We sell laboratory titrators and look after them under service contracts. Customers with long sample series want a bench carousel autosampler that brings one beaker after another to the titrator's probes.

1. We expect to sell 600 a year, in the middle price class. The maker is an instrument builder with machining, sheet metal and electronics assembly, and regular suppliers of mouldings, castings, extrusions and coatings.
2. It holds 16 beakers of 60 mm diameter (ISO 3819), 4 kg in all. Samples start at 50 mL.
3. The head takes three electrodes of 12 x 120 mm, a temperature probe, a titrant tip and two reagent tips, 0.5 kg in all.
4. It changes to the next beaker within 10 s.
5. It stirs at up to 2,500 rpm, with the customer's 25 x 7 mm magnetic bars or without a bar.
6. It doses two reagents and empties the beaker at 200 mL/min each, and rinses the probes at 400 mL/min.
7. It fits a 750 mm deep bench with its leads plugged in and any separate control set aside. It is at most 500 mm wide, 750 mm high in any position, and 12.5 kg.
8. Power is 24 V DC, up to 3 A, from the titrator's cable with a 5-pin A-coded M12 plug, which also carries the data.
9. After a power cut the head stays up, and the machine knows which beaker is in place.
10. Acid and alkali spilled from a beaker stay out of drives and electronics. The tray comes off by hand for washing and goes back one way only.
11. No finger can be trapped in an opening of the housing, and the head never presses with more than 120 N. A stop within reach of either hand halts motion and dosing, even if its wiring breaks.
12. A user in gloves can run it at the bench.
13. Our technicians replace a pump or the main electronics at the customer's bench with hand tools.

## Design

## What the numbers ask for

Two motions are enough: the tray turns, and the head goes up and down. The heavy cases are 4 kg of beakers, possibly loaded on one side, and a head that hangs well in front of its guide. Liquid can fall anywhere on the tray, so the drives need shelter from above.

## One ring of beakers, one work place

Sixteen beakers with 64 mm rims stand on a circle of 171 mm radius. Their pitch is 2 x 171 x sin 11.25° = 66.7 mm, which leaves 2.7 mm between rims. The tray is then 438 mm across, inside the 500 mm limit.

Two rings, with 6 beakers inside and 10 outside, would shrink the tray by about 75 mm. The head would then need a second reach and the base a second stirrer. The width allowed makes that unnecessary.

The lift stands on the base behind the tray, and neither axis carries the other. The tower's front is hollow and clears the tray's rim by 15.5 mm at the middle.

## Turning 4 kg without losing the place

The beakers' inertia is 4 x 0.171² = 0.12 kg m², or about 0.15 with the tray. Reaching 30°/s in 0.25 s takes 0.15 x 2.1 = 0.3 N m. A NEMA 17 stepper of 0.4 N m could just do this directly, but one full step would move a beaker 5.4 mm. A toothed belt from 20 to 120 teeth, with the motor's current turned down, gives 1 N m rated and 1.3 N m at stall. One place is then exactly 75 full steps of 0.9 mm each.

The spindle runs in two 6004 bearings at 28 mm centres. Half the beakers on one side give 19.6 N x 0.109 m = 2.1 N m, or 76 N on each bearing, which is a light load. A magnet in the spindle's lower end faces an absolute angle sensor, so the place is known at power-up.

## A tray that washes and drops home one way

A coned spigot centres the tray first. Three pins at radii of 100, 85 and 70 mm then find their sockets in one position only. The pins stand 12 mm high and the hand screw engages 8 mm, so the screw cannot catch on a tray that is not home.

The turntable's skirt hangs 1 mm below the top of a collar on the base, so spills run off outside it.

## Lifting the head

A belt lift would be quicker, but it would let the head fall when power goes. A Tr8 screw of 4 mm lead resists being driven back. It stands in the plane of two 10 mm ground rods.

Carriage, head and payload weigh 1.7 kg, or 17 N. At a lever of up to 102 mm and with bushes at 40 mm centres, the guide carries 43 N at each level. With friction of 0.18 that adds 16 N, so the screw must give 33 N against 50 N rated.

The motor's current is set so that it stalls at 90 N. Pressing down, with the weight added, the head then gives 107 N. This counts on friction in the nut: the set current's 0.109 N m would give 171 N without it, so 90 N means an efficiency of 53%.

The stroke is 150 mm. With the head up, the longest tube ends 80 mm above the beakers' rims, so a beaker can be lifted out under it. A change takes 3.75 + 0.75 + 3.75 = 8.3 s plus short ramps.

## Closing the slot in the tower

The head's support must pass through the tower's front. Brushes or bellows would collect acid. Instead, a fixed black bar fills the slot flush with the tower's face, and the aluminium bridge straddles it. The gaps beside the bar are 4.5 mm. A bar that ended at the back of the wall would leave a recess 3 mm deep, whose ends could nip a fingertip. Tower and lift stand far enough back for the bridge to keep 4.5 mm of metal in front of the bar, which the arm's screws need.

## Two ways to stir, and a head full of ports

For magnetic bars, two opposed magnets spin under the work place. They lie 10.5 mm below the bar, with only plastic and air between. Samples without a bar get an overhead stirrer with a snap-on propeller.

The holder has eleven ports. The probe and tube ports lean in by 4.5°, and the electrodes sit 6 mm deep, so that 50 mL wets about 17 mm of them. Rinse water runs round a gallery and leaves by ten 0.8 mm jets at 6,670 mm³/s / 5.0 mm² = 1.3 m/s. Holder and ring are machined from PVC; a mould for the holder would need a separate core for each leaning port and jet.

## Materials and processes at 600 a year

Base, tower, dish and turntable are moulded in ABS. Their curved, ribbed shapes repay a mould at this volume, and they are drafted and parted where the seams fall. Chassis, frame and brackets are 1.5 mm steel, laser-cut, bent where needed and zinc plated; stamping tools would not pay. Carriage, end plates and head arm are milled aluminium, with the bores that must line up cut in one set-up. Motors, pumps, bearings, rods, chain and probes are bought.

## Lines, power and stops

Leads and hoses cross from head to tower in a cable chain of 15 links. Most are tied at both ends. The stirrer's lead and the titrant line leave the chain higher up, with slack for the stroke.

The main board has a 2.5 A fuse. Two stop buttons sit in the front corners of the tower's cap. Their switches are normally closed and in series, so a press or a broken lead cuts the supply of tray, lift, pumps and both stirrers.

A separate keypad has nine keys under a sealed foil. Its feet are placed so that every key's line of push meets the bench between them.

## Assembly and service

Hub, tray drive, connector panel and harness go onto the chassis first, then the base shell and turntable. The lift is built on its own frame and bolted down, and the tower closes round it. The main board and magnetic stirrer go up next, on a hatch from below, and the tray, head and chain follow. The base's leads to the board have loops long enough to be plugged in outside. Each pump comes out to the rear on its plate after four screws.

## Check against the brief

- **Volume and price:** processes suit 600 a year; not costed.
- **16 beakers, 4 kg:** places met. Half the load on one side is estimated to lower the tray 1.1 mm of the 2.5 mm above the stirrer's hump; to be tested.
- **Head contents, 0.5 kg:** met. About 1 kg hangs in front of the aluminium arm, and 10 N x 58 mm on its thinnest section of 32 x 3 mm is 12 MPa.
- **Change within 10 s:** met, 8.3 s plus ramps.
- **Stirring to 2,500 rpm:** motors met, as their rated 10 and 5 mN m take 2.6 and 1.3 W at that speed, of 4 and 2 W; the magnets' grip on the bar and the long plastic shaft are to be tested.
- **Flows:** not shown; the pumps' ratings of 200 and 400 mL/min only equal the need. To be tested through hoses and jets, with larger pumps if the losses show.
- **Size:** met, at 438 mm wide, about 705 mm deep with leads, and about 670 mm high with the head up.
- **Mass:** met; a sum of the pieces gives about 11.1 kg.
- **Supply:** met; four pumps at 0.3 A and one stirrer at 0.17 A leave 1.1 A under the 2.5 A fuse for the steppers' hold and the electronics. Of the 2.1 A that the stop buttons switch, they leave 0.7 A for the steppers' hold.
- **After a power cut:** tray position met. The lift has no brake and relies on friction and the motor's detent; to be tested.
- **Spills and tray:** one-way seating met. The collar's overlap is only 1 mm, so splashing is to be tested.
- **Trapping and force:** the bar keeps a finger out of the slot and, flush with the tower's face, leaves no recess to nip a fingertip at the slot's ends; 107 N at stall is not yet shown to hold, as a nut of over 60% efficiency would take the head past 120 N. Before release the current must be set by the force measured with a run-in nut. There is no stall detection. With a hand under the ring's front edge, guide friction leaves about 50 N, and 50 x 112 mm on the arm's 32 x 3 mm section is 117 MPa, or 162 MPa where two screw holes leave 23 mm of its width. PVC does not bear that, and in this jam an arm made of it could break. The arm is therefore painted 6061-T6 aluminium, which yields at about 240 MPa.
- **Stop:** met in the circuit for tray, lift, pumps and stirrers. It stays open for the titrant, which the titrator doses: a stop signal to it isn't in the model yet and must be added. Both stirrers are fed from the supply that the buttons switch off, as they would otherwise run on after a press. A press at the very rim of a button moves the switch an estimated 0.85 mm, and it opens at 0.5 mm; to be tested.
- **Gloves:** keys are estimated to close at 2 to 4 N; to be tested.
- **Service:** met for the pumps and, with the machine emptied and tipped up, for the main board. To take the overhead stirrer out, two crossbars of the chain must be opened.

design.py (build123d, millimetres) builds the pieces and their assembly, and ends with product, the parts list, where each made piece names the folder of its shop programs. Its other words: bodies: what moves as one, the first standing still; joins: how the copies of a body hold; joints: a tree, each at 0 in the pose drawn; stops: copies that meet at the end of a range; loops: pins that close a linkage; couples: gears, screws, belts and cables; followers: pushed along until they touch; cables: drawn only; order: each copy with the way it comes from, and how far; show: about six seconds of the product at work; bends: pressed aside as the other moves; carries: the load of its use; yearly: how many are made in a year; spec: the ratings, loads, sizes and flows of such a product; drives: what moves each axis; tools: tool points with their payload; unit: two parts of one bought reducer or screw. Part 1 of 4:

FILE: design.py
"""Carousel autosampler for a titrator: a 16-place tray, a lifting probe head, two stirrers, four pumps and a keypad."""

from functools import cache
from math import acos, atan2, copysign, cos, degrees, dist, hypot, radians, sin, tan

from build123d import *


# ---------------------------------------------------------------- base
WALL = 3
FOOT_D, FOOT_H = 22, 9
CHASSIS_T = 1.5
DECK = FOOT_H + CHASSIS_T
LIP_BOTTOM, LIP_TOP, BASE_TOP = 5, 15, 101
LIP_WIDTH, BASE_TAPER = 4.5, 11
# An outline starts on the centre line at the front and runs through (radius, degrees); a negative radius is hollow.
BASE_PLAN = (-151, ((151, 122), (-140, 55), (182, 23), (400, 12), (35, 78)))
FEET = [(s * x, y) for x, y in ((51, -121), (116, 51), (88, 221), (100, 352)) for s in (1, -1)]
WELLS = [(s * x, y) for x, y in ((74, -74), (85, 55), (82, 340)) for s in (1, -1)]
WELL_D, WELL_MOUTH, WELL_WALL = 11, 14.5, 2.5
SPILL_COLLAR_D, SERVICE_HOLE = 250, (0, -22, 128, 172)  # x, y, width, depth: the belt is changed through it
HATCH, HATCH_HOLE, HATCH_PITCH = (160, 116), (134, 100), (150, 56)  # the main board comes out downward on it
HATCH_TONGUE, TONGUE_HOLE, TONGUE_SCREWS = (78, 232), (50, 224), (66, 216)  # width and y; the magnetic stirrer comes out on the tongue
# A guard over the hatch's opening keeps the leads' loops from belt and stirrer. The leads come in by four gates, and are tied to a lug over each
GUARD_H, GUARD_WALL, GUARD_SCREW_X, GUARD_FOOT = 84, 2, 86, (14, 3)
GUARD_GATES, GATE, GUARD_LUG, HARNESS = [(-52, 1), (53, 1), (-52, -1), (46, -1)], (14, 36), (10, 12), 10  # x and wall (1 is the rear one); width, height; width, length; depth of a tie
MAGNET_GATE, GUARD_VENTS = 9, range(-48, 49, 8)
HUMP_D, HUMP_TOP = 58, 110.5
TOWER_HOLE = (0, 285, 168, 84)  # x, y, width, depth
RFID_AT, RFID_Z, RFID_SIZE = (-90, -10), 93, (40, 60)
RFID_SCREWS = [(RFID_AT[0] + x, RFID_AT[1] + y) for x in (-16, 16) for y in (-22, 22)]
PANEL_RECESS = (136, 83, 378)  # width, top, y of its floor
PANEL_HOLE = (122, 76)  # width, top
PANEL_Y, PANEL_T, PANEL_W, PANEL_TOP, PANEL_FOOT = 374.5, 1.5, 130, 80, 22
PANEL_SCREWS = [(s * 56, PANEL_Y - 12) for s in (1, -1)]
SOCKET_Z = 27
TITRATOR_X, KEYPAD_X, STIRRER_X, USB_X = -42, -19, 4, 35
SOCKET_D, SOCKET_FLAT, USB_PITCH = 12, 5.4, 28  # M12 x 1 panel sockets, with a flat against turning
MINI_DIN = (8.5, 9.5, 6)  # the shell of the stirrer's plug: bore, outside, length
BLANKS, BLANK_SIZE, BLANK_PITCH = (46, 66), (120, 19), 110
SWITCH_X, SWITCH_Z = 82, 45
CLINCH_HOLE, SMALL_CLINCH_HOLE, STANDOFF_HOLE = 5.4, 4.2, 4.2

# ---------------------------------------------------------------- tray drive
BEARING = (20, 27, 42, 12)  # 6004: bore, inner ring, outside, width
LOWER_BEARING, UPPER_BEARING, HOUSING_TOP = 28, 56, 72
CIRCLIP_Z, CIRCLIP = UPPER_BEARING + BEARING[3], (44.5, 1.75, 1.85)  # DIN 472 42: groove, thickness, groove width
HOUSING_D, HOUSING_FLANGE, HOUSING_FLANGE_H, HOUSING_PCD = 54, 78, 8, 66
HOUSING_NOTCH = (24, 10)
SPINDLE_END, SPINDLE_SHOULDER, SPINDLE_TOP, SPINDLE_D = 19.5, 98, 141, 25
SPINDLE_THREAD, SPINDLE_RELIEF, SPINDLE_TAP = 8, 2, 20  # M20 x 1 below, M8 above
INNER_SPACER, OUTER_SPACER = (20.2, 25), (37.5, 41.8)
LOCKNUT, SPANNER_ROOM = (32, 6), 44  # KM4, and the bore that takes its 38 mm socket spanner
ENCODER_MAGNET = (6, 2.5)
PULLEY_TEETH, PINION_TEETH, BELT_PITCH, BELT_W = 120, 20, 2, 9
PULLEY_Z, PULLEY_SCREW, PINION_SCREW = 74, 16, 15
SPINDLE_FLATS = [(PULLEY_Z + PULLEY_SCREW, 11.5), (SPINDLE_SHOULDER + 10, 9)]  # height, distance from the axis
FLAT_W = 6
FLANGE_D, FLANGE_HUB, FLANGE_H, FLANGE_T, FLANGE_PCD = 120, 36, 16, 5, 106
TRAY_MOTOR_Y, TRAY_MOTOR_Z, TRAY_MOTOR_L = -84, 70, 40
NEMA, NEMA_HOLES, NEMA_PILOT = 42.3, 31, 22  # NEMA 17
BRACKET_T = 1.5
MOTOR_BRACKET = (72, 50, 22)  # span, width, foot
MOTOR_BRACKET_SCREWS = [(x, y) for x in (-49, 49) for y in (-14, 14)]
STIR_MOTOR, STIR_MOTOR_Z, MOTOR_HOLES = (28, 38, 3, 15), 88, 17  # can, length, shaft, shaft length
TACHO = (20, 6)  # the Hall sensor's cap on both stirrers' motors
STIR_BRACKET = (44, 18, 26, 24)  # width, nose, upright, foot
STIR_BRACKET_SCREWS = [(x, 40) for x in (-13, 13)]
CARRIER_Z, CARRIER_D, CARRIER_H, CARRIER_T, CARRIER_HUB, CARRIER_SCREW = 93, 40, 13.5, 6.5, 18, 3.5
STIR_MAGNET, STIR_MAGNET_R = (10, 4), 12

# ---------------------------------------------------------------- tray
TRAY_Z = 113
TABLE_D, TABLE_SKIRT, TABLE_RIBS, TABLE_RIB_H = 272, 10, 24, 7
# Radius and direction of the pins: unequal, so the tray drops home one way only. They stand higher than the hand screw's 8 mm of thread in the spindle
PIN_PLACES, TABLE_PIN, PIN_SEAT, PIN_FUNNEL = ((100, 0), (85, 135), (70, 240)), (6, 20), 8, 2.5
SPIGOT_H, TABLE_WELL = 15, 9  # the spigot centres the tray before the pins meet it; a cone above it leads the hub on
DISH_D, DISH_H, DISH_FLOOR_D, DISH_RIBS = 438, 50, 425, 24
HUB_D, HUB_TOP_D, HUB_H = 71, 62, 70
HUB_RIBS, HUB_RIB_H = 6, 20
PLATE_D, PLATE_T, PLATE_SEAT, PLATE_BORE = 420, 3, 43, 67
PLACES, PLACE_R, PLACE_D = 16, 171, 61  # for beakers of 60 mm, ISO 3819
POST_R = 140
POST_ANGLES = [quarter + s * 180 / PLACES for quarter in range(0, 360, 90) for s in (1, -1)]
BEAKER_H, BEAKER_FOOT, BEAKER_MOUTH, BEAKER_RIM, BEAKER_WALL = 74, 49, 61, 64, 1
KNOB_D, KNOB_H, KNOB_LOBES, KNOB_STUD = 49, 25, 7, 50
TAG = (25, 0.8)

# ---------------------------------------------------------------- tower
TOWER_PLAN = (234.5, ((-278, 15), (30, 87), (117, 18), (330, 14), (11, 76)))
TOWER_TOP, CROWN_Z, CROWN_Y, CROWN_R = 422, 444, 315, 650
EDGE_DRAFT = 0.6
SLOT_W, SLOT_Z = 34, (212, 416)
SLOT_BAR, SLOT_BAR_GAP = (25, 15), 2  # the black bar fills the slot flush with the tower's face, so that no finger gets between the arm and the slot's ends
WINDOW_W, WINDOW_Z, WINDOW_T = 15, (150, 208), 1.5
TIES = [(s * x, z) for x, z in ((80, 397), (71, 113)) for s in (1, -1)]
TIE_L, TIE_TABS = 110, (30, 30, 40, 40)
BAYS = [(60, 252), (-60, 252), (60, 161), (-60, 161)]  # three peristaltic pumps, then the membrane pump
BAY_DEPTH, BAY_EDGE, BAY_Z, BAY_HOLE = 4, 19, (119, 312), (46, 52)
PUMP_PLATE, PUMP_PLATE_T = (71, 66), 3
PLATE_SCREWS = [(x, y) for x in (-30, 30) for y in (-27, 27)]
PUMP_SCREWS = [(-17, -17), (17, -17)]
PUMP_D, PUMP_H, PUMP_PORT, PUMP_REACH, PUMP_MOTOR = 47, 21, 16.5, 52, (28, 50)
MEMBRANE_PORTS = [(-8, 18), (8, 18)]
COVER_H, COVER_FRONT, COVER_EDGE, COVER_TONGUE, TONGUE_T = 72, 308, 97, 83, 1.5
CHAIN_PAD, CHAIN_PAD_Z, CHAIN_PAD_H = 54, 391, 2
LABEL = (116, 46)
STOP_AT, STOP_TURN, STOP_SIZE = (80, 254), -37, (28, 34)
# Pressed at its very rim, a lens rocks on the far side of its flange and moves the switch 0.85 before the near side lands; the switch opens at 0.5
STOP_SEAT, STOP_PLAY, STOP_TRAVEL, LENS_FLANGE = 423, 0.1, 1.8, (1.5, 1.5)
STOP_SWITCH, PLUNGER, SWITCH_TRAVEL = (8, 5, 5), (2.5, 10.5), 2.2  # the plunger: diameter, top above the board
BOOT_T, BOOT_RIM, BOOT_SQUEEZE = 0.8, (2, 1.6), 0.7  # the rim: foot, top
BOOT_DOME, BOOT_NECK = (20, 8, 2.5, 0.6), (2.1, 7.2, 8.4)  # the dome: foot, top, upright part, wall; its neck: bore, heights
STOP_SCREWS, BOOT_FORK = [(-22, 0), (22, 0)], (10, 5.8)  # the fork: width, gap
SCOOP_AT, SCOOP_D, SCOOP_DEPTH, SCOOP_RAMP = (88, 247), 58, 2, 4
CAP_SCREWS = [(-32, 317), (32, 317)]

# ---------------------------------------------------------------- lift
FRAME_T, FRAME_W, WEB_Y, WING_Y, FRAME_TOP = 1.5, 115, 296, 247.5, 418
FRAME_TAB_W, FRAME_TAB_Y, FRAME_FOOT_X = 90, 325, 80
FRAME_SCREWS = [(-30, 314), (30, 314), (-70, 272), (70, 272)]
FRAME_WINDOW_W, FRAME_WINDOWS = 76, [(80, 100), (335, 60)]  # height of the middle, height
LIFT_Y, ROD_X, ROD_D, ROD_SEAT = 273, 40, 10, 7
ROD_FITS, ROD_PLAY = (9.97, 10.02), 1  # pressed into the motor plate, sliding in the top plate
LIFT_RANGE, LEAD = (-12, 138), 4
END_PLATE = (104, 45, 10)
BOTTOM_PLATE_Z, TOP_PLATE_Z, LIFT_MOTOR_L = 184, 402, 48
END_SCREW_X, BAFFLE_SCREW_X = 28, 26
TOP_BEARING, TOP_SEAT = (8, 12.5, 22, 7), 21.98  # 608, in an N7 seat
CARRIAGE, CARRIAGE_Z, CARRIAGE_FRONT = (104, 40, 50), 210, 247
GROOVE, LIGHTENING = (68, 7), (18, 22)
BUSH, BUFFER = (12, 10), (20, 3)
BUSH_FITS = (10.11, 12.05)  # as sold; pressed in, the bore closes to 10.05
NUT_D, NUT_FLANGE, NUT_PCD = 10.2, (22, 3.5), 16
BRIDGE, BRIDGE_Z, BRIDGE_PLAY = (100, 44, 5), 231, (0.75, 1)  # its nose straddles the slot's bar, with this play at each side and in front
BRIDGE_SCREWS = [(x, z) for x in (-43, 43) for z in (236, 254)]
BRIDGE_DOWEL, BRIDGE_DOWELS = (4, 10), [(x, 245) for x in (-43, 43)]
FLAG_AT, FLAG = (0, 250), (3, 12)
HOME_Z, HOME_PITCH = FLAG_AT[1] + LIFT_RANGE[1], 24
BAFFLE, BAFFLE_Z = (64, 234, 1.5), BOTTOM_PLATE_Z

# ---------------------------------------------------------------- head
RING_Z, RING_D, RING_H, RING_BORE = 231, 111, 20, 70
ARM, ARM_FRONT, ARM_STEP = (32, 8, 44), 221, 5
RING_SCREWS, RING_SCREW_SINK = [(x, 241) for x in (-8, 8)], 2.5
ARM_SCREWS = [(x, 269.5) for x in (-8, 8)]
ARM_DOWEL, ARM_DOWELS = (3, 16), [(-10.5, 234.2), (10.5, 247.8)]  # pressed through the arm, they square the ring to the bridge
HOLDER_Z = RING_Z + RING_H
HOLDER_D, HOLDER_H, HOLDER_RIM, HOLDER_NECK, HOLDER_FOOT, HOLDER_SPIGOT = 97, 14, 6, 95, 99, 18
HOLDER_NOTCHES, NOTCH_D, NOTCH_DEPTH = 48, 3, 0.8
HOLDER_PINS, HOLDER_PIN_R, HOLDER_PIN = (202.5, 337.5), 48, (4, 16)
HOLDER_TOP = HOLDER_Z + HOLDER_H
PORT_LEAN = 4.5
# Ports: diameter, distance from the middle, direction. Three take 12 mm electrodes.
PORTS = {"reference": (12.2, 23, 30), "electrode": (12.2, 23, 162), "spare": (12.2, 23, 270), "temperature": (6.2, 27, 213), "aspiration": (4.2, 28, 133),
         "titrant": (4.2, 28, 333), "reagent 1": (4.2, 24, 308), "reagent 2": (4.2, 25, 354), "spare tube": (4.2, 27, 239)}
ELECTRODE_PORTS, ELECTRODE_WELL = ("reference", "electrode", "spare"), (17.5, 6)  # sunk, so that 50 mL covers bulb and junction
TUBE_PORTS, ORING, ORING_SEAT = ("titrant", "reagent 1", "reagent 2", "aspiration", "spare tube"), (4, 1.5), (6.4, 3)  # an O-ring grips each tube
# The rinse port feeds a gallery round the spigot, which a sleeve closes. From it a jet leans in to each port's probe, and one to the stirrer's shaft
RINSE_AT, RINSE_BORE, RINSE_TAP = (0, 30.5), 3, 6
GALLERY_R, GALLERY_Z, GALLERY_W, SLEEVE = 30, -28.5, 4, (32.9, 11)  # the sleeve's seat: radius, height
JET_D, JET_R, JET_CONE = 0.8, 31.5, ((32.4, 0), (28.7, 1.5))
JETS = [(angle, 14) for _, _, angle in PORTS.values()] + [(70, 30)]  # direction, lean
TIP_L, ASPIRATION_L = 115, 134  # with the head down, the tips dip into 50 mL and the aspiration tube ends 3 over the beaker's floor
STIRRER_PORT = 16
KEY_AT, KEY_NOTCH = (0, 8.3), (3, 7)  # keeps the stirrer from turning in its port
STIRRER_SEAM, STIRRER_H, STIRRER_D, STIRRER_NECK, STIRRER_CROWN = 94, 139, 38, 20, 29
STIRRER_MOTOR, STIRRER_DISC, STIRRER_BUSH = (24.4, 31, 2, 10.5), (33.6, 3, 87), (10, 6, 1.5)  # the bush: outside, length, lip
STIRRER_BUSH_FITS, SHAFT_PLAY = (8.08, 10.05), 0.2  # as sold; the play comes off the shaft: 0.23 with the bush pressed in, 0.14 in a seat moulded 0.1 small
SHAFT_D, SHAFT_L, SHAFT_SOCKET = 8 - SHAFT_PLAY, 218, (1.95, 6.5)
LEAD_D, LEAD_HOLE, CAP_ROOF, RELIEF_FLANGE = 3, 6, 2.2, (11, 2)  # the relief's flange lies behind the cap's roof
SHAFT_STUB, STUB_FLATS, STUB_SLIT, STUB_BARB = (5, 11.5), 4, (1.5, 10.5), (5.9, 9)  # the barb: diameter, distance from the shoulder
PROPELLER_D, PROPELLER_H, PROPELLER_HUB, BLADE_H, HUB_RECESS = 22, 12, 9, 5, 6.4
CHAIN_W, CHAIN_H, CHAIN_PITCH, CHAIN_STANDOFF, CHAIN_HORN = 36, 24, 34, 15, 6
CHAIN_POST = (30, 264, 338, 3)  # width, bottom, top, thickness
CHAIN_REAR_Z, CHAIN_FRONT_Z = 416.5, 350.5
CHAIN_SCREWS = [(-8, -19.5), (8, -19.5), (0, -29.5)]  # from the end bracket's pin
LINE_TIE, BUNDLE = (-39, -11), (22, 14)  # the tie round the rear bracket's tongue and all lines: y and z of the tongue's back, width and depth
HEAD_TIE = (-6, -12)  # the same on the front bracket, whose tongue stands up between its cheeks
# How far each link leans from upright, counted from the rear end and from the front end, by the lift's travel from the drawn height
CHAIN_LEANS = {0: ((0, 0, 6, 21, 43, 67), (0, 0, 0, 0, 8, 24, 45)), LIFT_RANGE[1]: ((0, 0, 0, 0, 5, 20, 42, 67), (0, 0, 8, 25, 47)),
               LIFT_RANGE[0]: ((0, 0, 9, 25, 46, 69), (0, 0, 0, 0, 8, 21, 39))}

# ---------------------------------------------------------------- keypad: x along it, y up its face, z out of its face
KEYPAD_AT, KEYPAD_TURN, KEYPAD_SLOPE, KEYPAD_LIP = (119, -276), 2, 25, 17.5
KEYPAD_W, KEYPAD_FACE, KEYPAD_BOW, KEYPAD_DEPTH, KEYPAD_BACK, KEYPAD_RIM, KEYPAD_WALL = 152, 65, 6, 75, 35, 6, 2.5
KEYPAD_STEP = (12.5, 2)  # under the face, deep
KEYPAD_LAP = (1.3, 1.5)  # the bezel's skirt over the tub's tongue: thickness, height
KEYPAD_FOOT, KEYPAD_STANCE = (8, 1.5), [(x, y) for x in (-58, 58) for y in (16, 68)]  # every key's line of push meets the bench between the feet
FOIL_T, FOIL_MARGIN, EMBOSS = 0.254, 6, (0.2, 1.5)  # 10 mil polyester; a key's height, and the width of its flank
# The bezel is sunk under the keys, so that the foil is bonded only at its border and round the display, and a key closes at 2 to 4 N
FOIL_BOND, KEY_FIELD_DEPTH, KEY_FIELD_X = 2.5, 0.6, 34  # the field reaches up beside the display, as far as this x
KEYPAD_NOTCH = (48, 7.5, 4.5)  # from the front, above the bench, diameter
KEYPAD_BOARD_Z, KEY_SWITCH_H, KEY_GAP = -8, 1.5, 0.2  # the solder under a switch takes 0.05 of the gap
KEYPAD_SCREWS = [(x, y) for x in (-67, 67) for y in (9, 52)]
DISPLAY_AT, DISPLAY_WINDOW, DISPLAY, PANE = (-28, 43.5), (66, 16), (71, 20, 4.5), (72, 22, 1)
KEYS = [(-56, 23, 13), (-41, 14, 13), (-26, 23, 13), (-11, 14, 13), (10, 14, 17), (19, 49, 11), (19, 29, 11), (30, 14, 11), (55, 14, 11)]  # x, y, diameter

# ---------------------------------------------------------------- boards
BOARD_T, PLUG_H = 1.6, 9.8
MAIN_AT, TOWER_BOARD_Z, SENSOR_AT, ENCODER_Z = (0, 98, 15.5), 230, (246, 176), 14.9
# x0, y0, x1, y1; screw holes and their diameter; JST XH connectors as (ways, x, y, turn)
BOARDS = {
    "main": ((-65, -48, 65, 48), [(x, y) for x in (-60, 60) for y in (-43, 43)], 3.2,
             {"power": (2, 47, 42, 0), "stirrer": (5, 32, 42, 0), "magnet": (5, 14, 42, 0), "usb": (4, -14, 42, 0), "keypad": (4, -30, 42, 0), "titrator": (3, -45, 42, 0),
              "tower": (8, -59, 15, 90), "lift": (4, 59, 8, 90), "tray": (4, 59, -24, 90), "encoder": (6, 5, -42, 0), "rfid": (6, -40, -42, 0)}),
    "tower": ((-76, -60, 76, 60), [(x, y) for x in (-47, 47) for y in (-55, 0, 55)], 3.2,  # the pumps' plugs lie behind the side covers
              {"main": (8, 0, -54, 0), "pump 1": (2, -70, -4, 90), "pump 2": (2, 70, -4, 90), "pump 3": (2, -70, -43, 90), "pump 4": (2, 70, -43, 90),
               "right stop": (5, -19, 54, 0), "left stop": (5, 19, 54, 0), "home": (3, 0, 54, 0), "beaker": (5, 23, -54, 0)}),
    "encoder": ((-15, -10, 60, 10), [(-10.5, 0), (44, 0)], STANDOFF_HOLE, {"main": (6, 54, 0, 90)}),
    "sensor": ((-18, -12, 40, 10), [(-13, 0), (13, 0)], 3.2, {"tower": (5, 33, -2, 90)}),
    "stop": ((-36, -23, 26, 23), STOP_SCREWS, 3.2, {"tower": (5, -31, 0, 90)}),
    "keypad": ((-71.5, 5, 71.5, 57), KEYPAD_SCREWS, 2.5, {"lead": (4, -41, 28, 0)}),
}
ROUND_BOARDS = ("stop",)  # their end at x1 is a half circle, which follows the tower's corner

ADD, CUT, KEEP = Mode.ADD, Mode.SUBTRACT, Mode.INTERSECT
UP, DOWN, FRONT, REAR, RIGHT, LEFT = (0, 0, 1), (0, 0, -1), (0, -1, 0), (0, 1, 0), (1, 0, 0), (-1, 0, 0)
TAP_DRILL = {3: 2.5, 4: 3.3, 5: 4.2, 8: 6.8}


# ================================================================ features
def polar(r, angle):
    return r * cos(radians(angle)), r * sin(radians(angle))


def circle_of(d, count, first=0):
    return [polar(d / 2, first + 360 * k / count) for k in range(count)]


def square_of(pitch):
    return [(x, y) for x in (-pitch / 2, pitch / 2) for y in (-pitch / 2, pitch / 2)]


def across(axis, level, u=0, v=0):
    """The plane square to an axis at a level; u and v are the other two coordinates, in their order."""
    if axis == "X":
        return Plane((level, u, v), x_dir=REAR, z_dir=RIGHT)
    return Plane((u, level, v), x_dir=RIGHT, z_dir=FRONT) if axis == "Y" else Plane((u, v, level))


def unit(axis):
    return Vector({"X": RIGHT, "Y": REAR, "Z": UP}[axis])


def place(point, way=UP):
    """A place whose z points the given way; toward the rear, its y points up."""
    return Location(Plane(point, x_dir=LEFT if way == REAR else REAR if way in (RIGHT, LEFT) else RIGHT, z_dir=way))


def slab(x, y, z, mode=ADD):
    with Locations((min(x), min(y), min(z))):
        Box(abs(x[1] - x[0]), abs(y[1] - y[0]), abs(z[1] - z[0]), align=Align.MIN, mode=mode)


def rod(d, start, end, at=((0, 0),), axis="Z", mode=ADD):
    """Round bosses or holes from one level to another; a pair of diameters tapers them."""
    foot = (Align.CENTER, Align.CENTER, Align.MIN)
    with Locations(*[Location(Plane(across(axis, start, *p).origin, z_dir=unit(axis) * (end - start))) for p in at]):
        if isinstance(d, tuple):
            Cone(d[0] / 2, d[1] / 2, abs(end - start), align=foot, mode=mode)
        else:
            Cylinder(d / 2, abs(end - start), align=foot, mode=mode)


def tapped(d, start, end, at=((0, 0),), axis="Z"):
    """Blind threads, drilled three pitches deeper."""
    rod(d, start, end, at, axis, CUT)
    rod(TAP_DRILL[d], start, end + copysign(3 * (d - TAP_DRILL[d]), end - start), at, axis, CUT)


def oblong(plane, w, h, r):
    with BuildSketch(plane) as sketch:
        if r >= min(w, h) / 2 - 1e-6:
            SlotOverall(max(w, h), min(w, h), rotation=0 if w > h else 90)
        elif r > 0:
            RectangleRounded(w, h, r)
        else:
            Rectangle(w, h)
    return sketch.sketch


def oval(plane, w, h):
    with BuildSketch(plane) as sketch:
        Ellipse(w / 2, h / 2)
    return sketch.sketch


def pad(w, h, r, start, end, at=((0, 0),), axis="Z", draft=0, mode=ADD):
    """Rounded pads or pockets that narrow from start to end by the draft angle."""
    less = abs(end - start) * tan(radians(draft))
    for p in at:
        first = oblong(across(axis, start, *p), w, h, r)
        if draft:
            loft([first, oblong(across(axis, end, *p), w - 2 * less, h - 2 * less, r and r - less)], ruled=True, mode=mode)
        else:
            extrude(first, abs(end - start), dir=unit(axis) * (end - start), mode=mode)


def figure(plane, points):
    """A polygon; a third number rounds that corner."""
    with BuildSketch(plane) as sketch:
        Polygon(*[p[:2] for p in points], align=None)
        for p in points:
            if len(p) > 2:
                fillet(sketch.vertices().sort_by_distance((*p[:2], 0))[0], p[2])
    return sketch.sketch


def prism(points, start, end, axis="Z", mode=ADD):
    extrude(figure(across(axis, start), points), abs(end - start), dir=unit(axis) * (end - start), mode=mode)


def turned(profile, mode=ADD):
    """A body about z from its (radius, height) profile."""
    revolve(figure(Plane.XZ, profile), Axis.Z, mode=mode)


def folded(line, t, start, end, axis):
    """Sheet of thickness t along a centre line with square bends of inside radius t."""
    ways = [((b[0] - a[0]) / dist(a, b), (b[1] - a[1]) / dist(a, b)) for a, b in zip(line, line[1:])]
    sides = {1: [], -1: []}
    for p, a, b in zip(line, ways[:1] + ways, ways + ways[-1:]):
        turn = round(a[0] * b[1] - a[1] * b[0])
        out = (-a[1] - b[1], a[0] + b[0]) if turn else (-a[1], a[0])
        for side, points in sides.items():
            points.append((p[0] + side * out[0] * t / 2, p[1] + side * out[1] * t / 2) + ((t if side == turn else 2 * t,) if turn else ()))
    prism(sides[1] + sides[-1][::-1], start, end, axis)


def arcs_of(plan, inset=0):
    """Start, middle and end of each arc in the right half of an outline."""
    (x, y), heading, arcs = (0, plan[0] + inset), 0, []
    for radius, angle in plan[1]:
        r, turn = radius - inset, copysign(angle, radius)
        cx, cy = x - r * sin(radians(heading)), y + r * cos(radians(heading))
        arcs.append([(cx + r * sin(radians(heading + f * turn)), cy - r * cos(radians(heading + f * turn))) for f in (0, 0.5, 1)])
        (x, y), heading = arcs[-1][2], heading + turn
    return arcs


def outline(plan, z, inset=0):
    first, *arcs = arcs_of(plan, inset)
    other = lambda p: (-p[0], p[1])
    with BuildSketch(Plane.XY.offset(z)) as sketch:
        with BuildLine():
            ThreePointArc(other(first[2]), first[0], first[2])
            for arc in arcs:
                ThreePointArc(*arc)
            Line(arcs[-1][2], other(arcs[-1][2]))
            for arc in arcs[::-1]:
                ThreePointArc(*map(other, arc[::-1]))
        make_face()
    return sketch.sketch


def walls(plan, low, high, mode=ADD):
    """An outline raised between two (height, inset) levels."""
    if low[1] == high[1]:
        extrude(outline(plan, *low), high[0] - low[0], dir=UP, mode=mode)
    else:
        loft([outline(plan, *low), outline(plan, *high)], ruled=True, mode=mode)


def edges_at(part, z):
    return [e for e in part.edges() if abs(e.bounding_box().min.Z - z) < 0.01 and abs(e.bounding_box().max.Z - z) < 0.01]


# ================================================================ sizes that follow from the others
BASE_REAR = arcs_of(BASE_PLAN)[-1][2][1]
BASE_SLOPE = (BASE_TAPER - LIP_WIDTH) / (BASE_TOP - LIP_TOP)
SWITCH_PLACE = Location(Plane((SWITCH_X, BASE_REAR - LIP_WIDTH - BASE_SLOPE * (SWITCH_Z - LIP_TOP), SWITCH_Z), x_dir=(0, -BASE_SLOPE, 1), z_dir=(0, 1, BASE_SLOPE)))
SEAM_Y, TOWER_REAR = arcs_of(TOWER_PLAN)[2][2][1], arcs_of(TOWER_PLAN)[-1][2][1]
BAY_Y = TOWER_REAR - BAY_DEPTH
WEB_BACK, TIE_Y = WEB_Y + FRAME_T, WING_Y + FRAME_T
PLATE_FRONT = WEB_Y - END_PLATE[1]
BRIDGE_FRONT, BAR_BACK = CARRIAGE_FRONT - BRIDGE[2], PLATE_FRONT - BAFFLE[2]
BRIDGE_NOSE, BAR_L = CARRIAGE_FRONT - ARM_FRONT - ARM[1], SLOT_Z[1] - SLOT_Z[0] - 2 * SLOT_BAR_GAP
BRIDGE_CHANNEL = (SLOT_BAR[0] + 2 * BRIDGE_PLAY[0], CARRIAGE_FRONT - BAR_BACK + SLOT_BAR[1] + BRIDGE_PLAY[1])
POST_FRONT = ARM_FRONT + ARM_STEP - CHAIN_POST[3]
ROD_Z, ROD_L = BOTTOM_PLATE_Z + END_PLATE[2] - ROD_SEAT, TOP_PLATE_Z - BOTTOM_PLATE_Z - END_PLATE[2] + 2 * ROD_SEAT - ROD_PLAY
END_SCREWS = [(x, z + END_PLATE[2] / 2) for z in (BOTTOM_PLATE_Z, TOP_PLATE_Z) for x in (-END_SCREW_X, END_SCREW_X)]
BAFFLE_SCREWS = [(x, z + END_PLATE[2] / 2) for z in (BOTTOM_PLATE_Z, TOP_PLATE_Z) for x in (-BAFFLE_SCREW_X, BAFFLE_SCREW_X)]
HOME_SCREWS = [(FLAG_AT[0] + s * HOME_PITCH / 2, HOME_Z) for s in (1, -1)]
BAY_SCREWS = [(x + u, z + v) for x, z in BAYS for u, v in PLATE_SCREWS]
REAR_CHAIN_SCREWS = [(x, CHAIN_REAR_Z + z) for x, z in CHAIN_SCREWS]
FRONT_CHAIN_SCREWS = [(x, CHAIN_FRONT_Z + z) for x, z in CHAIN_SCREWS]
HOUSING_SCREWS, HOUSING_DOWELS = circle_of(HOUSING_PCD, 4, 45), circle_of(HOUSING_PCD, 2, 90)
BRACKET_SCREWS, MAGNET_SCREWS = [(x, TRAY_MOTOR_Y + y) for x, y in MOTOR_BRACKET_SCREWS], [(x, PLACE_R + y) for x, y in STIR_BRACKET_SCREWS]
TABLE_SCREWS, TABLE_PINS = circle_of(FLANGE_PCD, 6, 30), [polar(*p) for p in PIN_PLACES]
MAIN_SCREWS = [(MAIN_AT[0] + x, MAIN_AT[1] + y) for x, y in BOARDS["main"][1]]
HATCH_SCREWS = [(MAIN_AT[0] + u * HATCH_PITCH[0] / 2, MAIN_AT[1] + v * HATCH_PITCH[1] / 2) for u in (-1, 1) for v in (-1, 1)] + [(s * TONGUE_SCREWS[0] / 2, TONGUE_SCREWS[1]) for s in (1, -1)]
GUARD_SCREWS = [(s * GUARD_SCREW_X, MAIN_AT[1]) for s in (1, -1)]
GUARD_END = HATCH_HOLE[1] / 2 + GUARD_WALL
TOWER_BOARD_SCREWS = [(-x, TOWER_BOARD_Z + y) for x, y in BOARDS["tower"][1]]
BLANK_SCREWS = [(s * BLANK_PITCH / 2, z) for z in BLANKS for s in (1, -1)]
USB_SCREWS = [(USB_X + s * USB_PITCH / 2, SOCKET_Z) for s in (1, -1)]
POSTS = [polar(POST_R, a) for a in POST_ANGLES]
BEAKERS = circle_of(2 * PLACE_R, PLACES, 90)
STOPS = [Pos(STOP_AT[0], STOP_AT[1]) * Rot(0, 0, STOP_TURN), Pos(-STOP_AT[0], STOP_AT[1]) * Rot(0, 0, 180 - STOP_TURN)]
STOP_BOSSES = [tuple((stop * Pos(*p)).position)[:2] for stop in STOPS for p in STOP_SCREWS]
LENS_Z, BOOT_H = STOP_SEAT - STOP_PLAY, STOP_PLAY + LENS_FLANGE[1] + STOP_TRAVEL + BOOT_T
STOP_BOARD_Z = STOP_SEAT - BOOT_H - BOARD_T
STOP_TIP = STOP_SEAT - BOOT_H + PLUNGER[1]
KEYPAD_GROUND = Pos(*KEYPAD_AT) * Rot(0, 0, KEYPAD_TURN)
KEYPAD_TILT = Pos(0, 0, KEYPAD_LIP) * Rot(KEYPAD_SLOPE, 0, 0)
KEYPAD = KEYPAD_GROUND * KEYPAD_TILT
SHAFT_TOP = HOLDER_TOP + STIRRER_DISC[2] - 1
BOARD_PLACES = {"main": Pos(*MAIN_AT), "tower": place((0, WEB_Y + 8, TOWER_BOARD_Z), REAR), "encoder": Pos(0, 0, ENCODER_Z), "sensor": place((0, *SENSOR_AT), REAR),
                "keypad": KEYPAD * Pos(0, 0, KEYPAD_BOARD_Z - BOARD_T)}


def tip_radius(teeth):
    return round(teeth * BELT_PITCH / radians(360) - 0.254, 2)


def on_keypad(y, z):
    """A point given from the keypad's front and from the bench, in the keypad's own y and z."""
    return tuple((KEYPAD_TILT.inverse() * Pos(0, y, z)).position)[1:]


def port(name):
    """The mouth of a port in the holder's top, leaning in toward the beaker's middle."""
    _, r, angle = PORTS[name]
    return Rot(0, 0, angle) * Pos(r, 0, 0) * Rot(0, PORT_LEAN, 0)


def jet(direction, lean):
    """The start of a jet in the gallery's lower flank; it runs along -z."""
    return Rot(0, 0, direction) * Pos(JET_R, 0, GALLERY_Z) * Rot(0, lean, 0)


def chain_pins(lift):
    """The (y, z) of each pin from the tower to the head; the two links at the crown close the arch."""
    rear, front = [(TOWER_REAR + CHAIN_PAD_H + CHAIN_STANDOFF, CHAIN_REAR_Z)], [(POST_FRONT - CHAIN_STANDOFF, CHAIN_FRONT_Z + lift)]
    for pins, leans, way in zip((rear, front), CHAIN_LEANS[lift], (1, -1)):
        for lean in leans:
            step = polar(CHAIN_PITCH, 90 + way * lean)
            pins.append((pins[-1][0] + step[0], pins[-1][1] + step[1]))
    a, b = front[-1], rear[-1]
    step = polar(CHAIN_PITCH, degrees(atan2(b[1] - a[1], b[0] - a[0]) + acos(dist(a, b) / 2 / CHAIN_PITCH)))
    return rear + [(a[0] + step[0], a[1] + step[1])] + front[::-1]


def chain_headings(lift):
    pins = chain_pins(lift)
    return [degrees(atan2(b[1] - a[1], b[0] - a[0])) % 360 for a, b in zip(pins, pins[1:])]


KEYPAD_HEEL = on_keypad(KEYPAD_DEPTH, KEYPAD_BACK)  # where the seam ends, at the top of the keypad's back
ELECTRODE_WELLS = [tuple((port(name) * Pos(0, 0, -ELECTRODE_WELL[1] / 2)).position)[:2] for name in ELECTRODE_PORTS]
CHAIN_PINS = chain_pins(0)
LINKS = [Pos(0, *pin) * Rot(heading, 0, 0) for pin, heading in zip(CHAIN_PINS, chain_headings(0))]


# ================================================================ base
@cache
def base_room():
    with BuildPart() as room:
        walls(BASE_PLAN, (LIP_TOP - WALL, LIP_WIDTH + WALL - 0.2), (BASE_TOP - WALL, BASE_TAPER + WALL - 0.2))
        fillet(edges_at(room, BASE_TOP - WALL), 3)
        walls(BASE_PLAN, (LIP_BOTTOM - 1, WALL - 0.2), (LIP_TOP - WALL, WALL + 0.1))
        rod((HUMP_D - 5, HUMP_D - 6), BASE_TOP - WALL, HUMP_TOP - 2.5, [(0, PLACE_R)])
    return room.part


@cache
def base_skin():
    with BuildPart() as skin:
        walls(BASE_PLAN, (LIP_BOTTOM, 0), (LIP_TOP, 0.4))
        fillet(edges_at(skin, LIP_TOP), 3)
        walls(BASE_PLAN, (LIP_TOP, LIP_WIDTH), (BASE_TOP, BASE_TAPER))
        fillet(edges_at(skin, BASE_TOP), 6)
        rod((HUMP_D, HUMP_D - 1), BASE_TOP, HUMP_TOP, [(0, PLACE_R)])
        fillet(edges_at(skin, HUMP_TOP), 2)
    return skin.part


@cache
def panel_pockets():
    """The recess with the connector panel's opening, and the hole of the rocker switch."""
    w, top, y = PANEL_RECESS
    with BuildPart() as recess:
        pad(w, 2 * top, 5, y, BASE_REAR + 50, axis="Y", draft=-1)
        pad(PANEL_HOLE[0], 2 * PANEL_HOLE[1], 2, y - 4, y, axis="Y", draft=-1)
    with BuildPart() as switch:
        pad(12.8, 19.3, 0, SWITCH_PLACE.position.Y - 5, BASE_REAR + 50, [(SWITCH_X, SWITCH_Z + 0.1)], "Y")
    return recess.part, switch.part


def make_base_shell():
    w, _, y = PANEL_RECESS
    with BuildPart() as backing:
        loft([oblong(across("Z", z, 0, y + 12), w + 2 * t, 24 + 2 * t, 2 + t) for z, t in ((LIP_BOTTOM, 1.6), (BASE_TOP, 2.5))], ruled=True)
        add(base_room(), mode=KEEP)
    with BuildPart() as shell:
        add(base_skin())
        add(base_room(), mode=CUT)
        add(backing.part)
        add(list(panel_pockets()), mode=CUT)
        # screw wells, sheltered by the turntable and the tower
        rod((WELL_D + 2 * WELL_WALL, WELL_MOUTH + 2 * WELL_WALL), DECK, BASE_TOP - 1, WELLS)
        rod((WELL_D, WELL_MOUTH), DECK + WALL, BASE_TOP, WELLS, mode=CUT)
        rod(4.5, DECK, DECK + WALL, WELLS, mode=CUT)
        # the collar against spills, and the lip that locates the tower
        r = SPILL_COLLAR_D / 2
        turned([(r, BASE_TOP - 1), (r + 2.2, BASE_TOP - 1), (r + 2.1, BASE_TOP + 3), (r + 0.1, BASE_TOP + 3)])
        pad(*SERVICE_HOLE[2:], 20, BASE_TOP, BASE_TOP - WALL, [SERVICE_HOLE[:2]], draft=1, mode=CUT)
        with BuildPart():
            walls(TOWER_PLAN, (BASE_TOP, WALL + 0.3), (BASE_TOP + 3, WALL + 0.4))
            walls(TOWER_PLAN, (BASE_TOP, WALL + 2.3), (BASE_TOP + 3, WALL + 2.2), CUT)
        pad(*TOWER_HOLE[2:], 6, BASE_TOP, BASE_TOP - WALL, [TOWER_HOLE[:2]], draft=1, mode=CUT)
        rod((4.6, 5), RFID_Z, BASE_TOP - WALL, RFID_SCREWS)
        rod(1.7, RFID_Z, BASE_TOP - 2, RFID_SCREWS, mode=CUT)
    return shell.part


def tee(body, tongue, r, y, mode=ADD):
    """The hatch's outline or its opening's, with the main board's middle at y."""
    (w, h), t, end = body, tongue[0], tongue[1] - MAIN_AT[1]
    half = [(w / 2, y - h / 2, r), (w / 2, y + h / 2, r), (t / 2, y + h / 2, r), (t / 2, y + end, r)]
    prism(half + [(-u, v, r) for u, v, _ in half[::-1]], 0, CHASSIS_T, mode=mode)


def make_chassis():
    with BuildPart() as plate:
        walls(BASE_PLAN, (0, WALL + 1), (CHASSIS_T, WALL + 1))
        pad(PANEL_RECESS[0] + 8, 40, 3, 0, CHASSIS_T, [(0, PANEL_Y + 20.5)], mode=CUT)
        rod(CLINCH_HOLE, 0, CHASSIS_T, FEET + HATCH_SCREWS + WELLS + BRACKET_SCREWS + PANEL_SCREWS + GUARD_SCREWS, mode=CUT)
        rod(3.2, 0, CHASSIS_T, BOARDS["encoder"][1], mode=CUT)
        rod(4.5, 0, CHASSIS_T, HOUSING_SCREWS + FRAME_SCREWS, mode=CUT)
        rod(4.1, 0, CHASSIS_T, HOUSING_DOWELS, mode=CUT)
        # the hatch's opening, and the driver's way to the reader's screws
        tee(HATCH_HOLE, TONGUE_HOLE, 2, MAIN_AT[1], CUT)
        rod(6, 0, CHASSIS_T, RFID_SCREWS, mode=CUT)
    return plate.part


def make_hatch():
    """Carries the main board and the magnetic stirrer, with vents under the stepper drivers"""
    with BuildPart() as hatch:
        tee(HATCH, HATCH_TONGUE, 5, 0)
        for size, screws in ((4.5, HATCH_SCREWS), (CLINCH_HOLE, MAGNET_SCREWS)):
            rod(size, 0, CHASSIS_T, [(x - MAIN_AT[0], y - MAIN_AT[1]) for x, y in screws], mode=CUT)
        rod(STANDOFF_HOLE, 0, CHASSIS_T, BOARDS["main"][1], mode=CUT)
        pad(4, 50, 2, 0, CHASSIS_T, [(x, 0) for x in range(-45, 46, 15)], mode=CUT)
    return hatch.part


def lug_outline(x, side, start):
    """A lug with a head that keeps its tie on, from a distance along y."""
    (w, length), head = GUARD_LUG, GATE[0] / 2 - 0.5
    half = [(w / 2, start), (w / 2, GUARD_END + length - 3), (head, GUARD_END + length - 3), (head, GUARD_END + length)]
    return [(x + u, side * y) for u, y in half + [(-u, y) for u, y in half[::-1]]]


@cache
def guard_room():
    """The inside of the guard, its gates, and the room under its lugs."""
    (w, h), top = GATE, GUARD_H - GUARD_WALL
    with BuildPart() as room:
        pad(*HATCH_HOLE, 2, 0, top, draft=1)
        for x, side in GUARD_GATES + [(MAGNET_GATE, 1)]:
            prism([(x - w / 2 - 0.6, 0), (x - w / 2, h), (x + w / 2, h), (x + w / 2 + 0.6, 0)], side * (GUARD_END - 5), side * (GUARD_END + GUARD_LUG[1] + 1), "Y")
    return room.part


def make_harness_guard():
    """About the middle of the hatch's opening"""
    t, (foot, foot_t) = GUARD_WALL, GUARD_FOOT
    with BuildPart() as guard:
        pad(HATCH_HOLE[0] + 2 * t, 2 * GUARD_END, 2 + t, 0, GUARD_H, draft=1)
        pad(2 * GUARD_SCREW_X + foot, foot, foot / 2, 0, foot_t)
        for x, side in GUARD_GATES:
            prism(lug_outline(x, side, GUARD_END - t), GATE[1], GATE[1] + t)
        add(guard_room(), mode=CUT)
        rod(4.5, 0, foot_t, circle_of(2 * GUARD_SCREW_X, 2), mode=CUT)
        pad(1.8, 56, 0.9, GUARD_H - t, GUARD_H, [(x, 0) for x in GUARD_VENTS], mode=CUT)
    return guard.part

def make_connector_panel():
    t = PANEL_T
    with BuildPart() as panel:
        folded([(-PANEL_FOOT, t / 2), (-t / 2, t / 2), (-t / 2, PANEL_TOP - DECK)], t, -PANEL_W / 2, PANEL_W / 2, "X")
        rod(4.5, 0, t, [(x, y - PANEL_Y) for x, y in PANEL_SCREWS], mode=CUT)
        with BuildPart(mode=CUT):
            rod(SOCKET_D + 0.2, -t, 0, [(x, SOCKET_Z - DECK) for x in (TITRATOR_X, KEYPAD_X, STIRRER_X)], "Y")
            slab((-PANEL_W, PANEL_W), (-t, 0), (0, SOCKET_Z - DECK + SOCKET_FLAT + 0.1), KEEP)
        pad(15, 8, 1, -t, 0, [(USB_X, SOCKET_Z - DECK)], "Y", mode=CUT)
        rod(3.4, -t, 0, [(x, z - DECK) for x, z in USB_SCREWS], "Y", CUT)
        pad(BLANK_PITCH - 14, BLANK_SIZE[1] - 6, 1, -t, 0, [(0, z - DECK) for z in BLANKS], "Y", mode=CUT)
        rod(SMALL_CLINCH_HOLE, -t, 0, [(x, z - DECK) for x, z in BLANK_SCREWS], "Y", CUT)
    return panel.part


def make_slot_blank():
    with BuildPart() as blank:
        pad(*BLANK_SIZE, 1, 0, PANEL_T)
        rod(3.4, 0, PANEL_T, circle_of(BLANK_PITCH, 2), mode=CUT)
    return blank.part


# ================================================================ tray drive
def housing_profiles():
    """Outside and inside, from the foot upward."""
    r, top, lower, flange, body = BEARING[2] / 2, HOUSING_TOP - DECK, LOWER_BEARING - DECK, HOUSING_FLANGE / 2, HOUSING_D / 2
    outside = [(flange - 0.5, 0), (flange, 0.5), (flange, HOUSING_FLANGE_H - 0.5), (flange - 0.5, HOUSING_FLANGE_H), (body, HOUSING_FLANGE_H), (body, top - 0.5), (body - 0.5, top)]
    inside = [(SPANNER_ROOM / 2, 0), (SPANNER_ROOM / 2, lower - 2), (r - 2, lower - 2), (r - 2, lower), (r, lower), (r, top - 0.5), (r + 0.5, top)]
    return outside, inside


def make_bearing_housing():
    outside, inside = housing_profiles()
    with BuildPart() as housing:
        turned(outside + inside[::-1])
        rod(CIRCLIP[0], CIRCLIP_Z - DECK, CIRCLIP_Z - DECK + CIRCLIP[2], mode=CUT)
        slab((0, HOUSING_FLANGE), (-HOUSING_NOTCH[0] / 2, HOUSING_NOTCH[0] / 2), (0, HOUSING_NOTCH[1]), CUT)
        rod(4, 0, HOUSING_FLANGE_H, HOUSING_SCREWS, mode=CUT)
        rod(3.98, 0, HOUSING_FLANGE_H, HOUSING_DOWELS, mode=CUT)
    return housing.part


def spindle_profile():
    r, big, top = BEARING[0] / 2, SPINDLE_D / 2, SPINDLE_TOP - SPINDLE_END
    low, high, relief = CIRCLIP_Z - SPINDLE_END, SPINDLE_SHOULDER - SPINDLE_END, SPINDLE_THREAD + SPINDLE_RELIEF
    return [(r - 1, 0), (r, 1), (r, SPINDLE_THREAD), (r - 0.8, SPINDLE_THREAD), (r - 0.8, relief), (r + 0.005, relief), (r + 0.005, low), (big - 0.5, low), (big - 0.01, low + 0.5),
            (big - 0.01, high - 0.5), (big - 0.5, high), (r - 0.02, high), (r - 0.02, top - 1), (r - 1, top)]


def make_spindle():
    top = SPINDLE_TOP - SPINDLE_END
    with BuildPart() as spindle:
        turned([(0, 0), *spindle_profile(), (0, top)])
        rod(ENCODER_MAGNET[0] + 0.1, 0, ENCODER_MAGNET[1], mode=CUT)
        tapped(8, top, top - SPINDLE_TAP)
        for z, x in SPINDLE_FLATS:
            slab((x, SPINDLE_D), (-SPINDLE_D, SPINDLE_D), (z - SPINDLE_END - FLAT_W / 2, z - SPINDLE_END + FLAT_W / 2), CUT)
    return spindle.part


def spacer_profiles(bore, d):
    r, inner, h = d / 2, bore / 2, UPPER_BEARING - LOWER_BEARING - BEARING[3]
    return [(r - 0.3, 0), (r, 0.3), (r, h - 0.3), (r - 0.3, h)], [(inner + 0.3, 0), (inner, 0.3), (inner, h - 0.3), (inner + 0.3, h)]


def spacer(size):
    outside, inside = spacer_profiles(*size)
    with BuildPart() as ring:
        turned(outside + inside[::-1])
    return ring.part


def make_inner_spacer():
    return spacer(INNER_SPACER)


def make_outer_spacer():
    return spacer(OUTER_SPACER)


def flange_profiles():
    hub, r, bore = FLANGE_HUB / 2, FLANGE_D / 2, BEARING[0] / 2
    outside = [(r - 0.5, 0), (r, 0.5), (r, FLANGE_T - 0.5), (r - 0.5, FLANGE_T), (hub, FLANGE_T), (hub, FLANGE_H - 0.5), (hub - 0.5, FLANGE_H)]
    return outside, [(bore + 0.6, 0), (bore, 0.6), (bore, FLANGE_H - 0.5), (bore + 0.5, FLANGE_H)]


def make_table_flange():
    """The turntable's ribs lie on it."""
    outside, inside = flange_profiles()
    with BuildPart() as flange:
        turned(outside + inside[::-1])
        rod(4, 0, FLANGE_T, TABLE_SCREWS, mode=CUT)
        rod(4, 0, FLANGE_HUB, [(0, SPINDLE_FLATS[1][0] - SPINDLE_SHOULDER)], "X", CUT)
    return flange.part


def make_motor_bracket():
    (span, w, foot), t, top = MOTOR_BRACKET, BRACKET_T, TRAY_MOTOR_Z - DECK
    half = [(span / 2 + foot, t / 2), (span / 2 - t / 2, t / 2), (span / 2 - t / 2, top + t / 2)]
    with BuildPart() as bracket:
        folded(half + [(-x, z) for x, z in half[::-1]], t, -w / 2, w / 2, "Y")
        rod(NEMA_PILOT + 0.3, top, top + t, mode=CUT)
        rod(3.4, top, top + t, square_of(NEMA_HOLES), mode=CUT)
        pad(4.5, 10, 2.25, 0, t, MOTOR_BRACKET_SCREWS, mode=CUT)  # slots to tension the belt
    return bracket.part


def make_stirrer_bracket():
    (w, nose, upright, foot), t, top = STIR_BRACKET, BRACKET_T, STIR_MOTOR_Z - FOOT_H
    with BuildPart() as bracket:
        folded([(-nose, top + t / 2), (upright, top + t / 2), (upright, t / 2), (upright + foot, t / 2)], t, -w / 2, w / 2, "X")
        rod(7.2, top, top + t, mode=CUT)
        rod(3.4, top, top + t, circle_of(MOTOR_HOLES, 2), mode=CUT)
        rod(4.5, 0, t, STIR_BRACKET_SCREWS, mode=CUT)
    return bracket.part


def carrier_profile():
    hub, r, under = CARRIER_HUB / 2, CARRIER_D / 2, CARRIER_H - CARRIER_T
    return [(hub - 0.5, 0), (hub, 0.5), (hub, under), (r - 0.5, under), (r, under + 0.5), (r, CARRIER_H)]


def make_magnet_carrier():
    with BuildPart() as carrier:
        turned([(0, 0), *carrier_profile(), (0, CARRIER_H)])
        rod(STIR_MOTOR[2], 0, CARRIER_H, mode=CUT)
        rod(STIR_MAGNET[0] + 0.1, CARRIER_H - STIR_MAGNET[1], CARRIER_H, circle_of(2 * STIR_MAGNET_R, 2), mode=CUT)
        rod(3, -CARRIER_HUB, CARRIER_HUB, [(0, CARRIER_SCREW)], "X", CUT)
    return carrier.part


# ================================================================ tray
def table_wells():
    with BuildPart() as wells:
        rod((TABLE_WELL, TABLE_WELL + 0.3), -TABLE_RIB_H, 0, TABLE_SCREWS)
        rod(4.5, -WALL - TABLE_RIB_H, -TABLE_RIB_H, TABLE_SCREWS)
    return wells.part


def make_turntable():
    r, bore, top, under = TABLE_D / 2, BEARING[0] / 2 + 0.1, SPINDLE_TOP - TRAY_Z, -WALL - TABLE_RIB_H
    foot = HUB_D / 2 - WALL
    knee = foot - SPIGOT_H * (HUB_D - HUB_TOP_D) / 2 / (HUB_H - WALL)  # parallel to the inside of the tray's hub
    nose = knee - top + SPIGOT_H
    with BuildPart() as table:
        turned([(bore, top - WALL), (bore, top), (nose, top), (knee, SPIGOT_H), (foot, 0), (r - 0.2, 0, 2), (r, -TABLE_SKIRT), (r - 2.4, -TABLE_SKIRT), (r - 2.7, -WALL, 1),
                (foot - 0.4, -WALL), (foot - 0.6, under), (foot - 2.2, under), (knee - 2.6, SPIGOT_H - 1), (nose - 1, top - WALL)])
        # ribs, screw wells and pin bosses underneath
        rings, section = (FLANGE_PCD / 2, SPILL_COLLAR_D / 2 - 5), [(-1, -WALL), (1, -WALL), (0.8, under), (-0.8, under)]
        for middle in rings:
            turned([(middle + x, z) for x, z in section])
        with BuildPart(mode=Mode.PRIVATE) as rib:
            prism(section, foot - 1.4, rings[1], "X")
        with PolarLocations(0, TABLE_RIBS):
            add(rib.part)
        rod((TABLE_WELL + 4.6, TABLE_WELL + 4.3), -WALL, under, TABLE_SCREWS)
        add(table_wells(), mode=CUT)
        rod((10.6, 10.2), -WALL, under, TABLE_PINS)
        rod(TABLE_PIN[0] - 0.05, -PIN_SEAT, 0, TABLE_PINS, mode=CUT)
    return table.part


def make_dish():
    r, floor, hub, top = DISH_D / 2, DISH_FLOOR_D / 2, HUB_D / 2, HUB_TOP_D / 2
    with BuildPart() as rib:
        ledge, tick = PLATE_D / 2 - 3, PLATE_D / 2 + 0.5  # the plate lies on the ledge and is centred by what stands above it
        prism([(ledge - 0.6, WALL - 0.5), (floor - 5, WALL - 0.5), (floor - 2.5, 4.5), (floor - 1, 9), (r - 3, DISH_H - 2), (tick + 0.2, DISH_H - 2), (tick, PLATE_SEAT), (ledge, PLATE_SEAT)], -2, 2, "Y")
        prism([(-1.2, 0), (1.2, 0), (0.7, DISH_H), (-0.7, DISH_H)], ledge - 1, r, "X", KEEP)
    with BuildPart() as web:
        under, low = HUB_H - WALL, HUB_H - WALL - HUB_RIB_H
        prism([(-1, under), (1, under), (0.65, low), (-0.65, low)], 5.5, top - 0.8, "X")
    with BuildPart() as dish:
        turned([(4.25, HUB_H - WALL), (4.25, HUB_H), (top, HUB_H, 5), (hub, WALL, 2), (floor - 2.8, WALL, 6), (r - 4.2, DISH_H, 1.6), (r - 0.1, DISH_H, 1), (r, DISH_H - 4), (r - 1.5, DISH_H - 4),
                (floor, 0, 9), (hub - 2.8, 0, 1), (top - 2.8, HUB_H - WALL, 2)])
        with PolarLocations(0, DISH_RIBS):
            add(rib.part)
        # a tube and webs that take the hand screw's pull
        turned([(4.25, under), (7, under), (6.7, low), (4.6, low)])
        with PolarLocations(0, HUB_RIBS, 30):
            add(web.part)
        # hollow posts under the plate, sockets for the turntable's pins and the tag's pocket
        rod((13, 8), WALL, PLATE_SEAT, POSTS)
        rod((8.4, 4.4), 0, PLATE_SEAT - 10, POSTS, mode=CUT)
        rod(2.3, PLATE_SEAT - 8, PLATE_SEAT, POSTS, mode=CUT)
        socket, depth = TABLE_PIN[0] + 0.7, TABLE_PIN[1] - PIN_SEAT + 1
        rod((11.6, 10.8), WALL, depth + 2.5, TABLE_PINS)
        rod((socket, socket - 0.3), 0, depth, TABLE_PINS, mode=CUT)
        rod((socket + 2 * PIN_FUNNEL, socket - 0.4), 0, PIN_FUNNEL + 0.2, TABLE_PINS, mode=CUT)
        rod(TAG[0] + 0.4, 0, TAG[1] + 0.2, [RFID_AT], mode=CUT)
    return dish.part


def make_tray_plate():
    with BuildPart() as plate:
        with BuildSketch():
            Circle(PLATE_D / 2)
            Circle(PLATE_BORE / 2, mode=CUT)
            with PolarLocations(PLACE_R, PLACES):
                Circle(PLACE_D / 2, mode=CUT)
            with Locations(*POSTS):
                Circle(1.7, mode=CUT)
        extrude(amount=PLATE_T)
    return plate.part


def make_beaker():
    foot, mouth, rim, t, step = BEAKER_FOOT / 2, BEAKER_MOUTH / 2, BEAKER_RIM / 2, BEAKER_WALL, BEAKER_H - 20
    waist = foot + (mouth - foot - 0.8) * step / BEAKER_H
    with BuildPart() as beaker:
        turned([(0, 0), (foot, 0, 3), (waist, step), (waist + 0.8, step + 1.5), (mouth, BEAKER_H - 1.5), (rim - 0.1, BEAKER_H - 1.5), (rim, BEAKER_H), (mouth - t + 0.1, BEAKER_H),
                (waist + 0.8 - t, step + 1.8), (waist - t, step + 0.3), (foot - t + 0.1, t, 2), (0, t)])
        with BuildPart(mode=Mode.PRIVATE) as rib:  # stacking ribs under the rim
            loft([figure(across("Z", z), [(a, -w), (b, -w), (b, w), (a, w)]) for z, a, b, w in ((BEAKER_H - 9, mouth - 0.9, mouth + 0.3, 0.4), (BEAKER_H - 1.5, mouth - 0.4, mouth + 0.8, 0.5))], ruled=True)
        with PolarLocations(0, 4, 45):
            add(rib.part)
    return beaker.part


# ================================================================ tower
def tower_wall(inset, bays=False):
    """The tower's outline, raised past both its ends; with bays, the two pump recesses are let in."""
    with BuildPart() as body:
        walls(TOWER_PLAN, (BASE_TOP - 60, inset), (TOWER_TOP + 60, inset))
        if bays:
            w = 120
            pad(w + 2 * inset, BAY_Z[1] - BAY_Z[0] + 2 * inset, 5 + inset, BAY_Y - inset, TOWER_REAR + 1, [(s * (BAY_EDGE + w / 2), sum(BAY_Z) / 2) for s in (1, -1)], "Y", -5, CUT)
    return body.part


def tower_half(way):
    """Trims a shell to one side of the seam; its top and bottom edges fall away from there by their draft."""
    fall, far = 100 * tan(radians(EDGE_DRAFT)), SEAM_Y + way * 100
    prism([(SEAM_Y, BASE_TOP), (far, BASE_TOP + fall), (far, TOWER_TOP - fall), (SEAM_Y, TOWER_TOP)], -150, 150, "X", KEEP)


def make_tower_front():
    face, middle, sensor = TOWER_PLAN[0], sum(WINDOW_Z) / 2, [(-x, SENSOR_AT[1] + y) for x, y in BOARDS["sensor"][1]]
    with BuildPart() as shell:
        add(tower_wall(0))
        add(tower_wall(WALL), mode=CUT)
        tower_half(-1)
        # a tongue behind the seam, and bosses for the tie posts and the beaker sensor
        with BuildPart():
            walls(TOWER_PLAN, (BASE_TOP + 6, WALL / 2 + 0.1), (TOWER_TOP - 6, WALL / 2 + 0.1))
            add(tower_wall(WALL - 0.1), mode=CUT)
            slab((-150, 150), (SEAM_Y, SEAM_Y + 2), (0, TOWER_TOP), KEEP)
        rod((10, 9.4), face - 8, WING_Y, TIES, "Y")
        rod(5, WING_Y - 9, WING_Y, TIES, "Y", CUT)
        rod((4.2, 4.6), face - 7, WING_Y - 9, TIES, "Y", CUT)
        rod((6.4, 6), face + 2, SENSOR_AT[0], sensor, "Y")
        rod(2.3, face + 2.5, SENSOR_AT[0], sensor, "Y", CUT)
        pad(SLOT_W + 0.2, SLOT_Z[1] - SLOT_Z[0] + 0.2, 1.5, face - 2, face + WALL + 1, [(0, sum(SLOT_Z) / 2)], "Y", 1, CUT)
        pad(WINDOW_W, WINDOW_Z[1] - WINDOW_Z[0], WINDOW_W / 2, face - 1, face + WINDOW_T, [(0, middle)], "Y", mode=CUT)
        pad(WINDOW_W - 4, WINDOW_Z[1] - WINDOW_Z[0] - 4, WINDOW_W / 2 - 2, face, face + WALL + 1, [(0, middle)], "Y", mode=CUT)
        # a wall between the sensor's emitter and its receiver
        pad(2 * abs(sensor[0][0]) - 4, 2, 0, face + WINDOW_T, SENSOR_AT[0] - 0.3, [(0, SENSOR_AT[1])], "Y", 0.6)
    return shell.part


def make_sensor_window():
    with BuildPart() as window:
        pad(WINDOW_W - 0.3, WINDOW_Z[1] - WINDOW_Z[0] - 0.3, WINDOW_W / 2, 0, WINDOW_T)
    return window.part
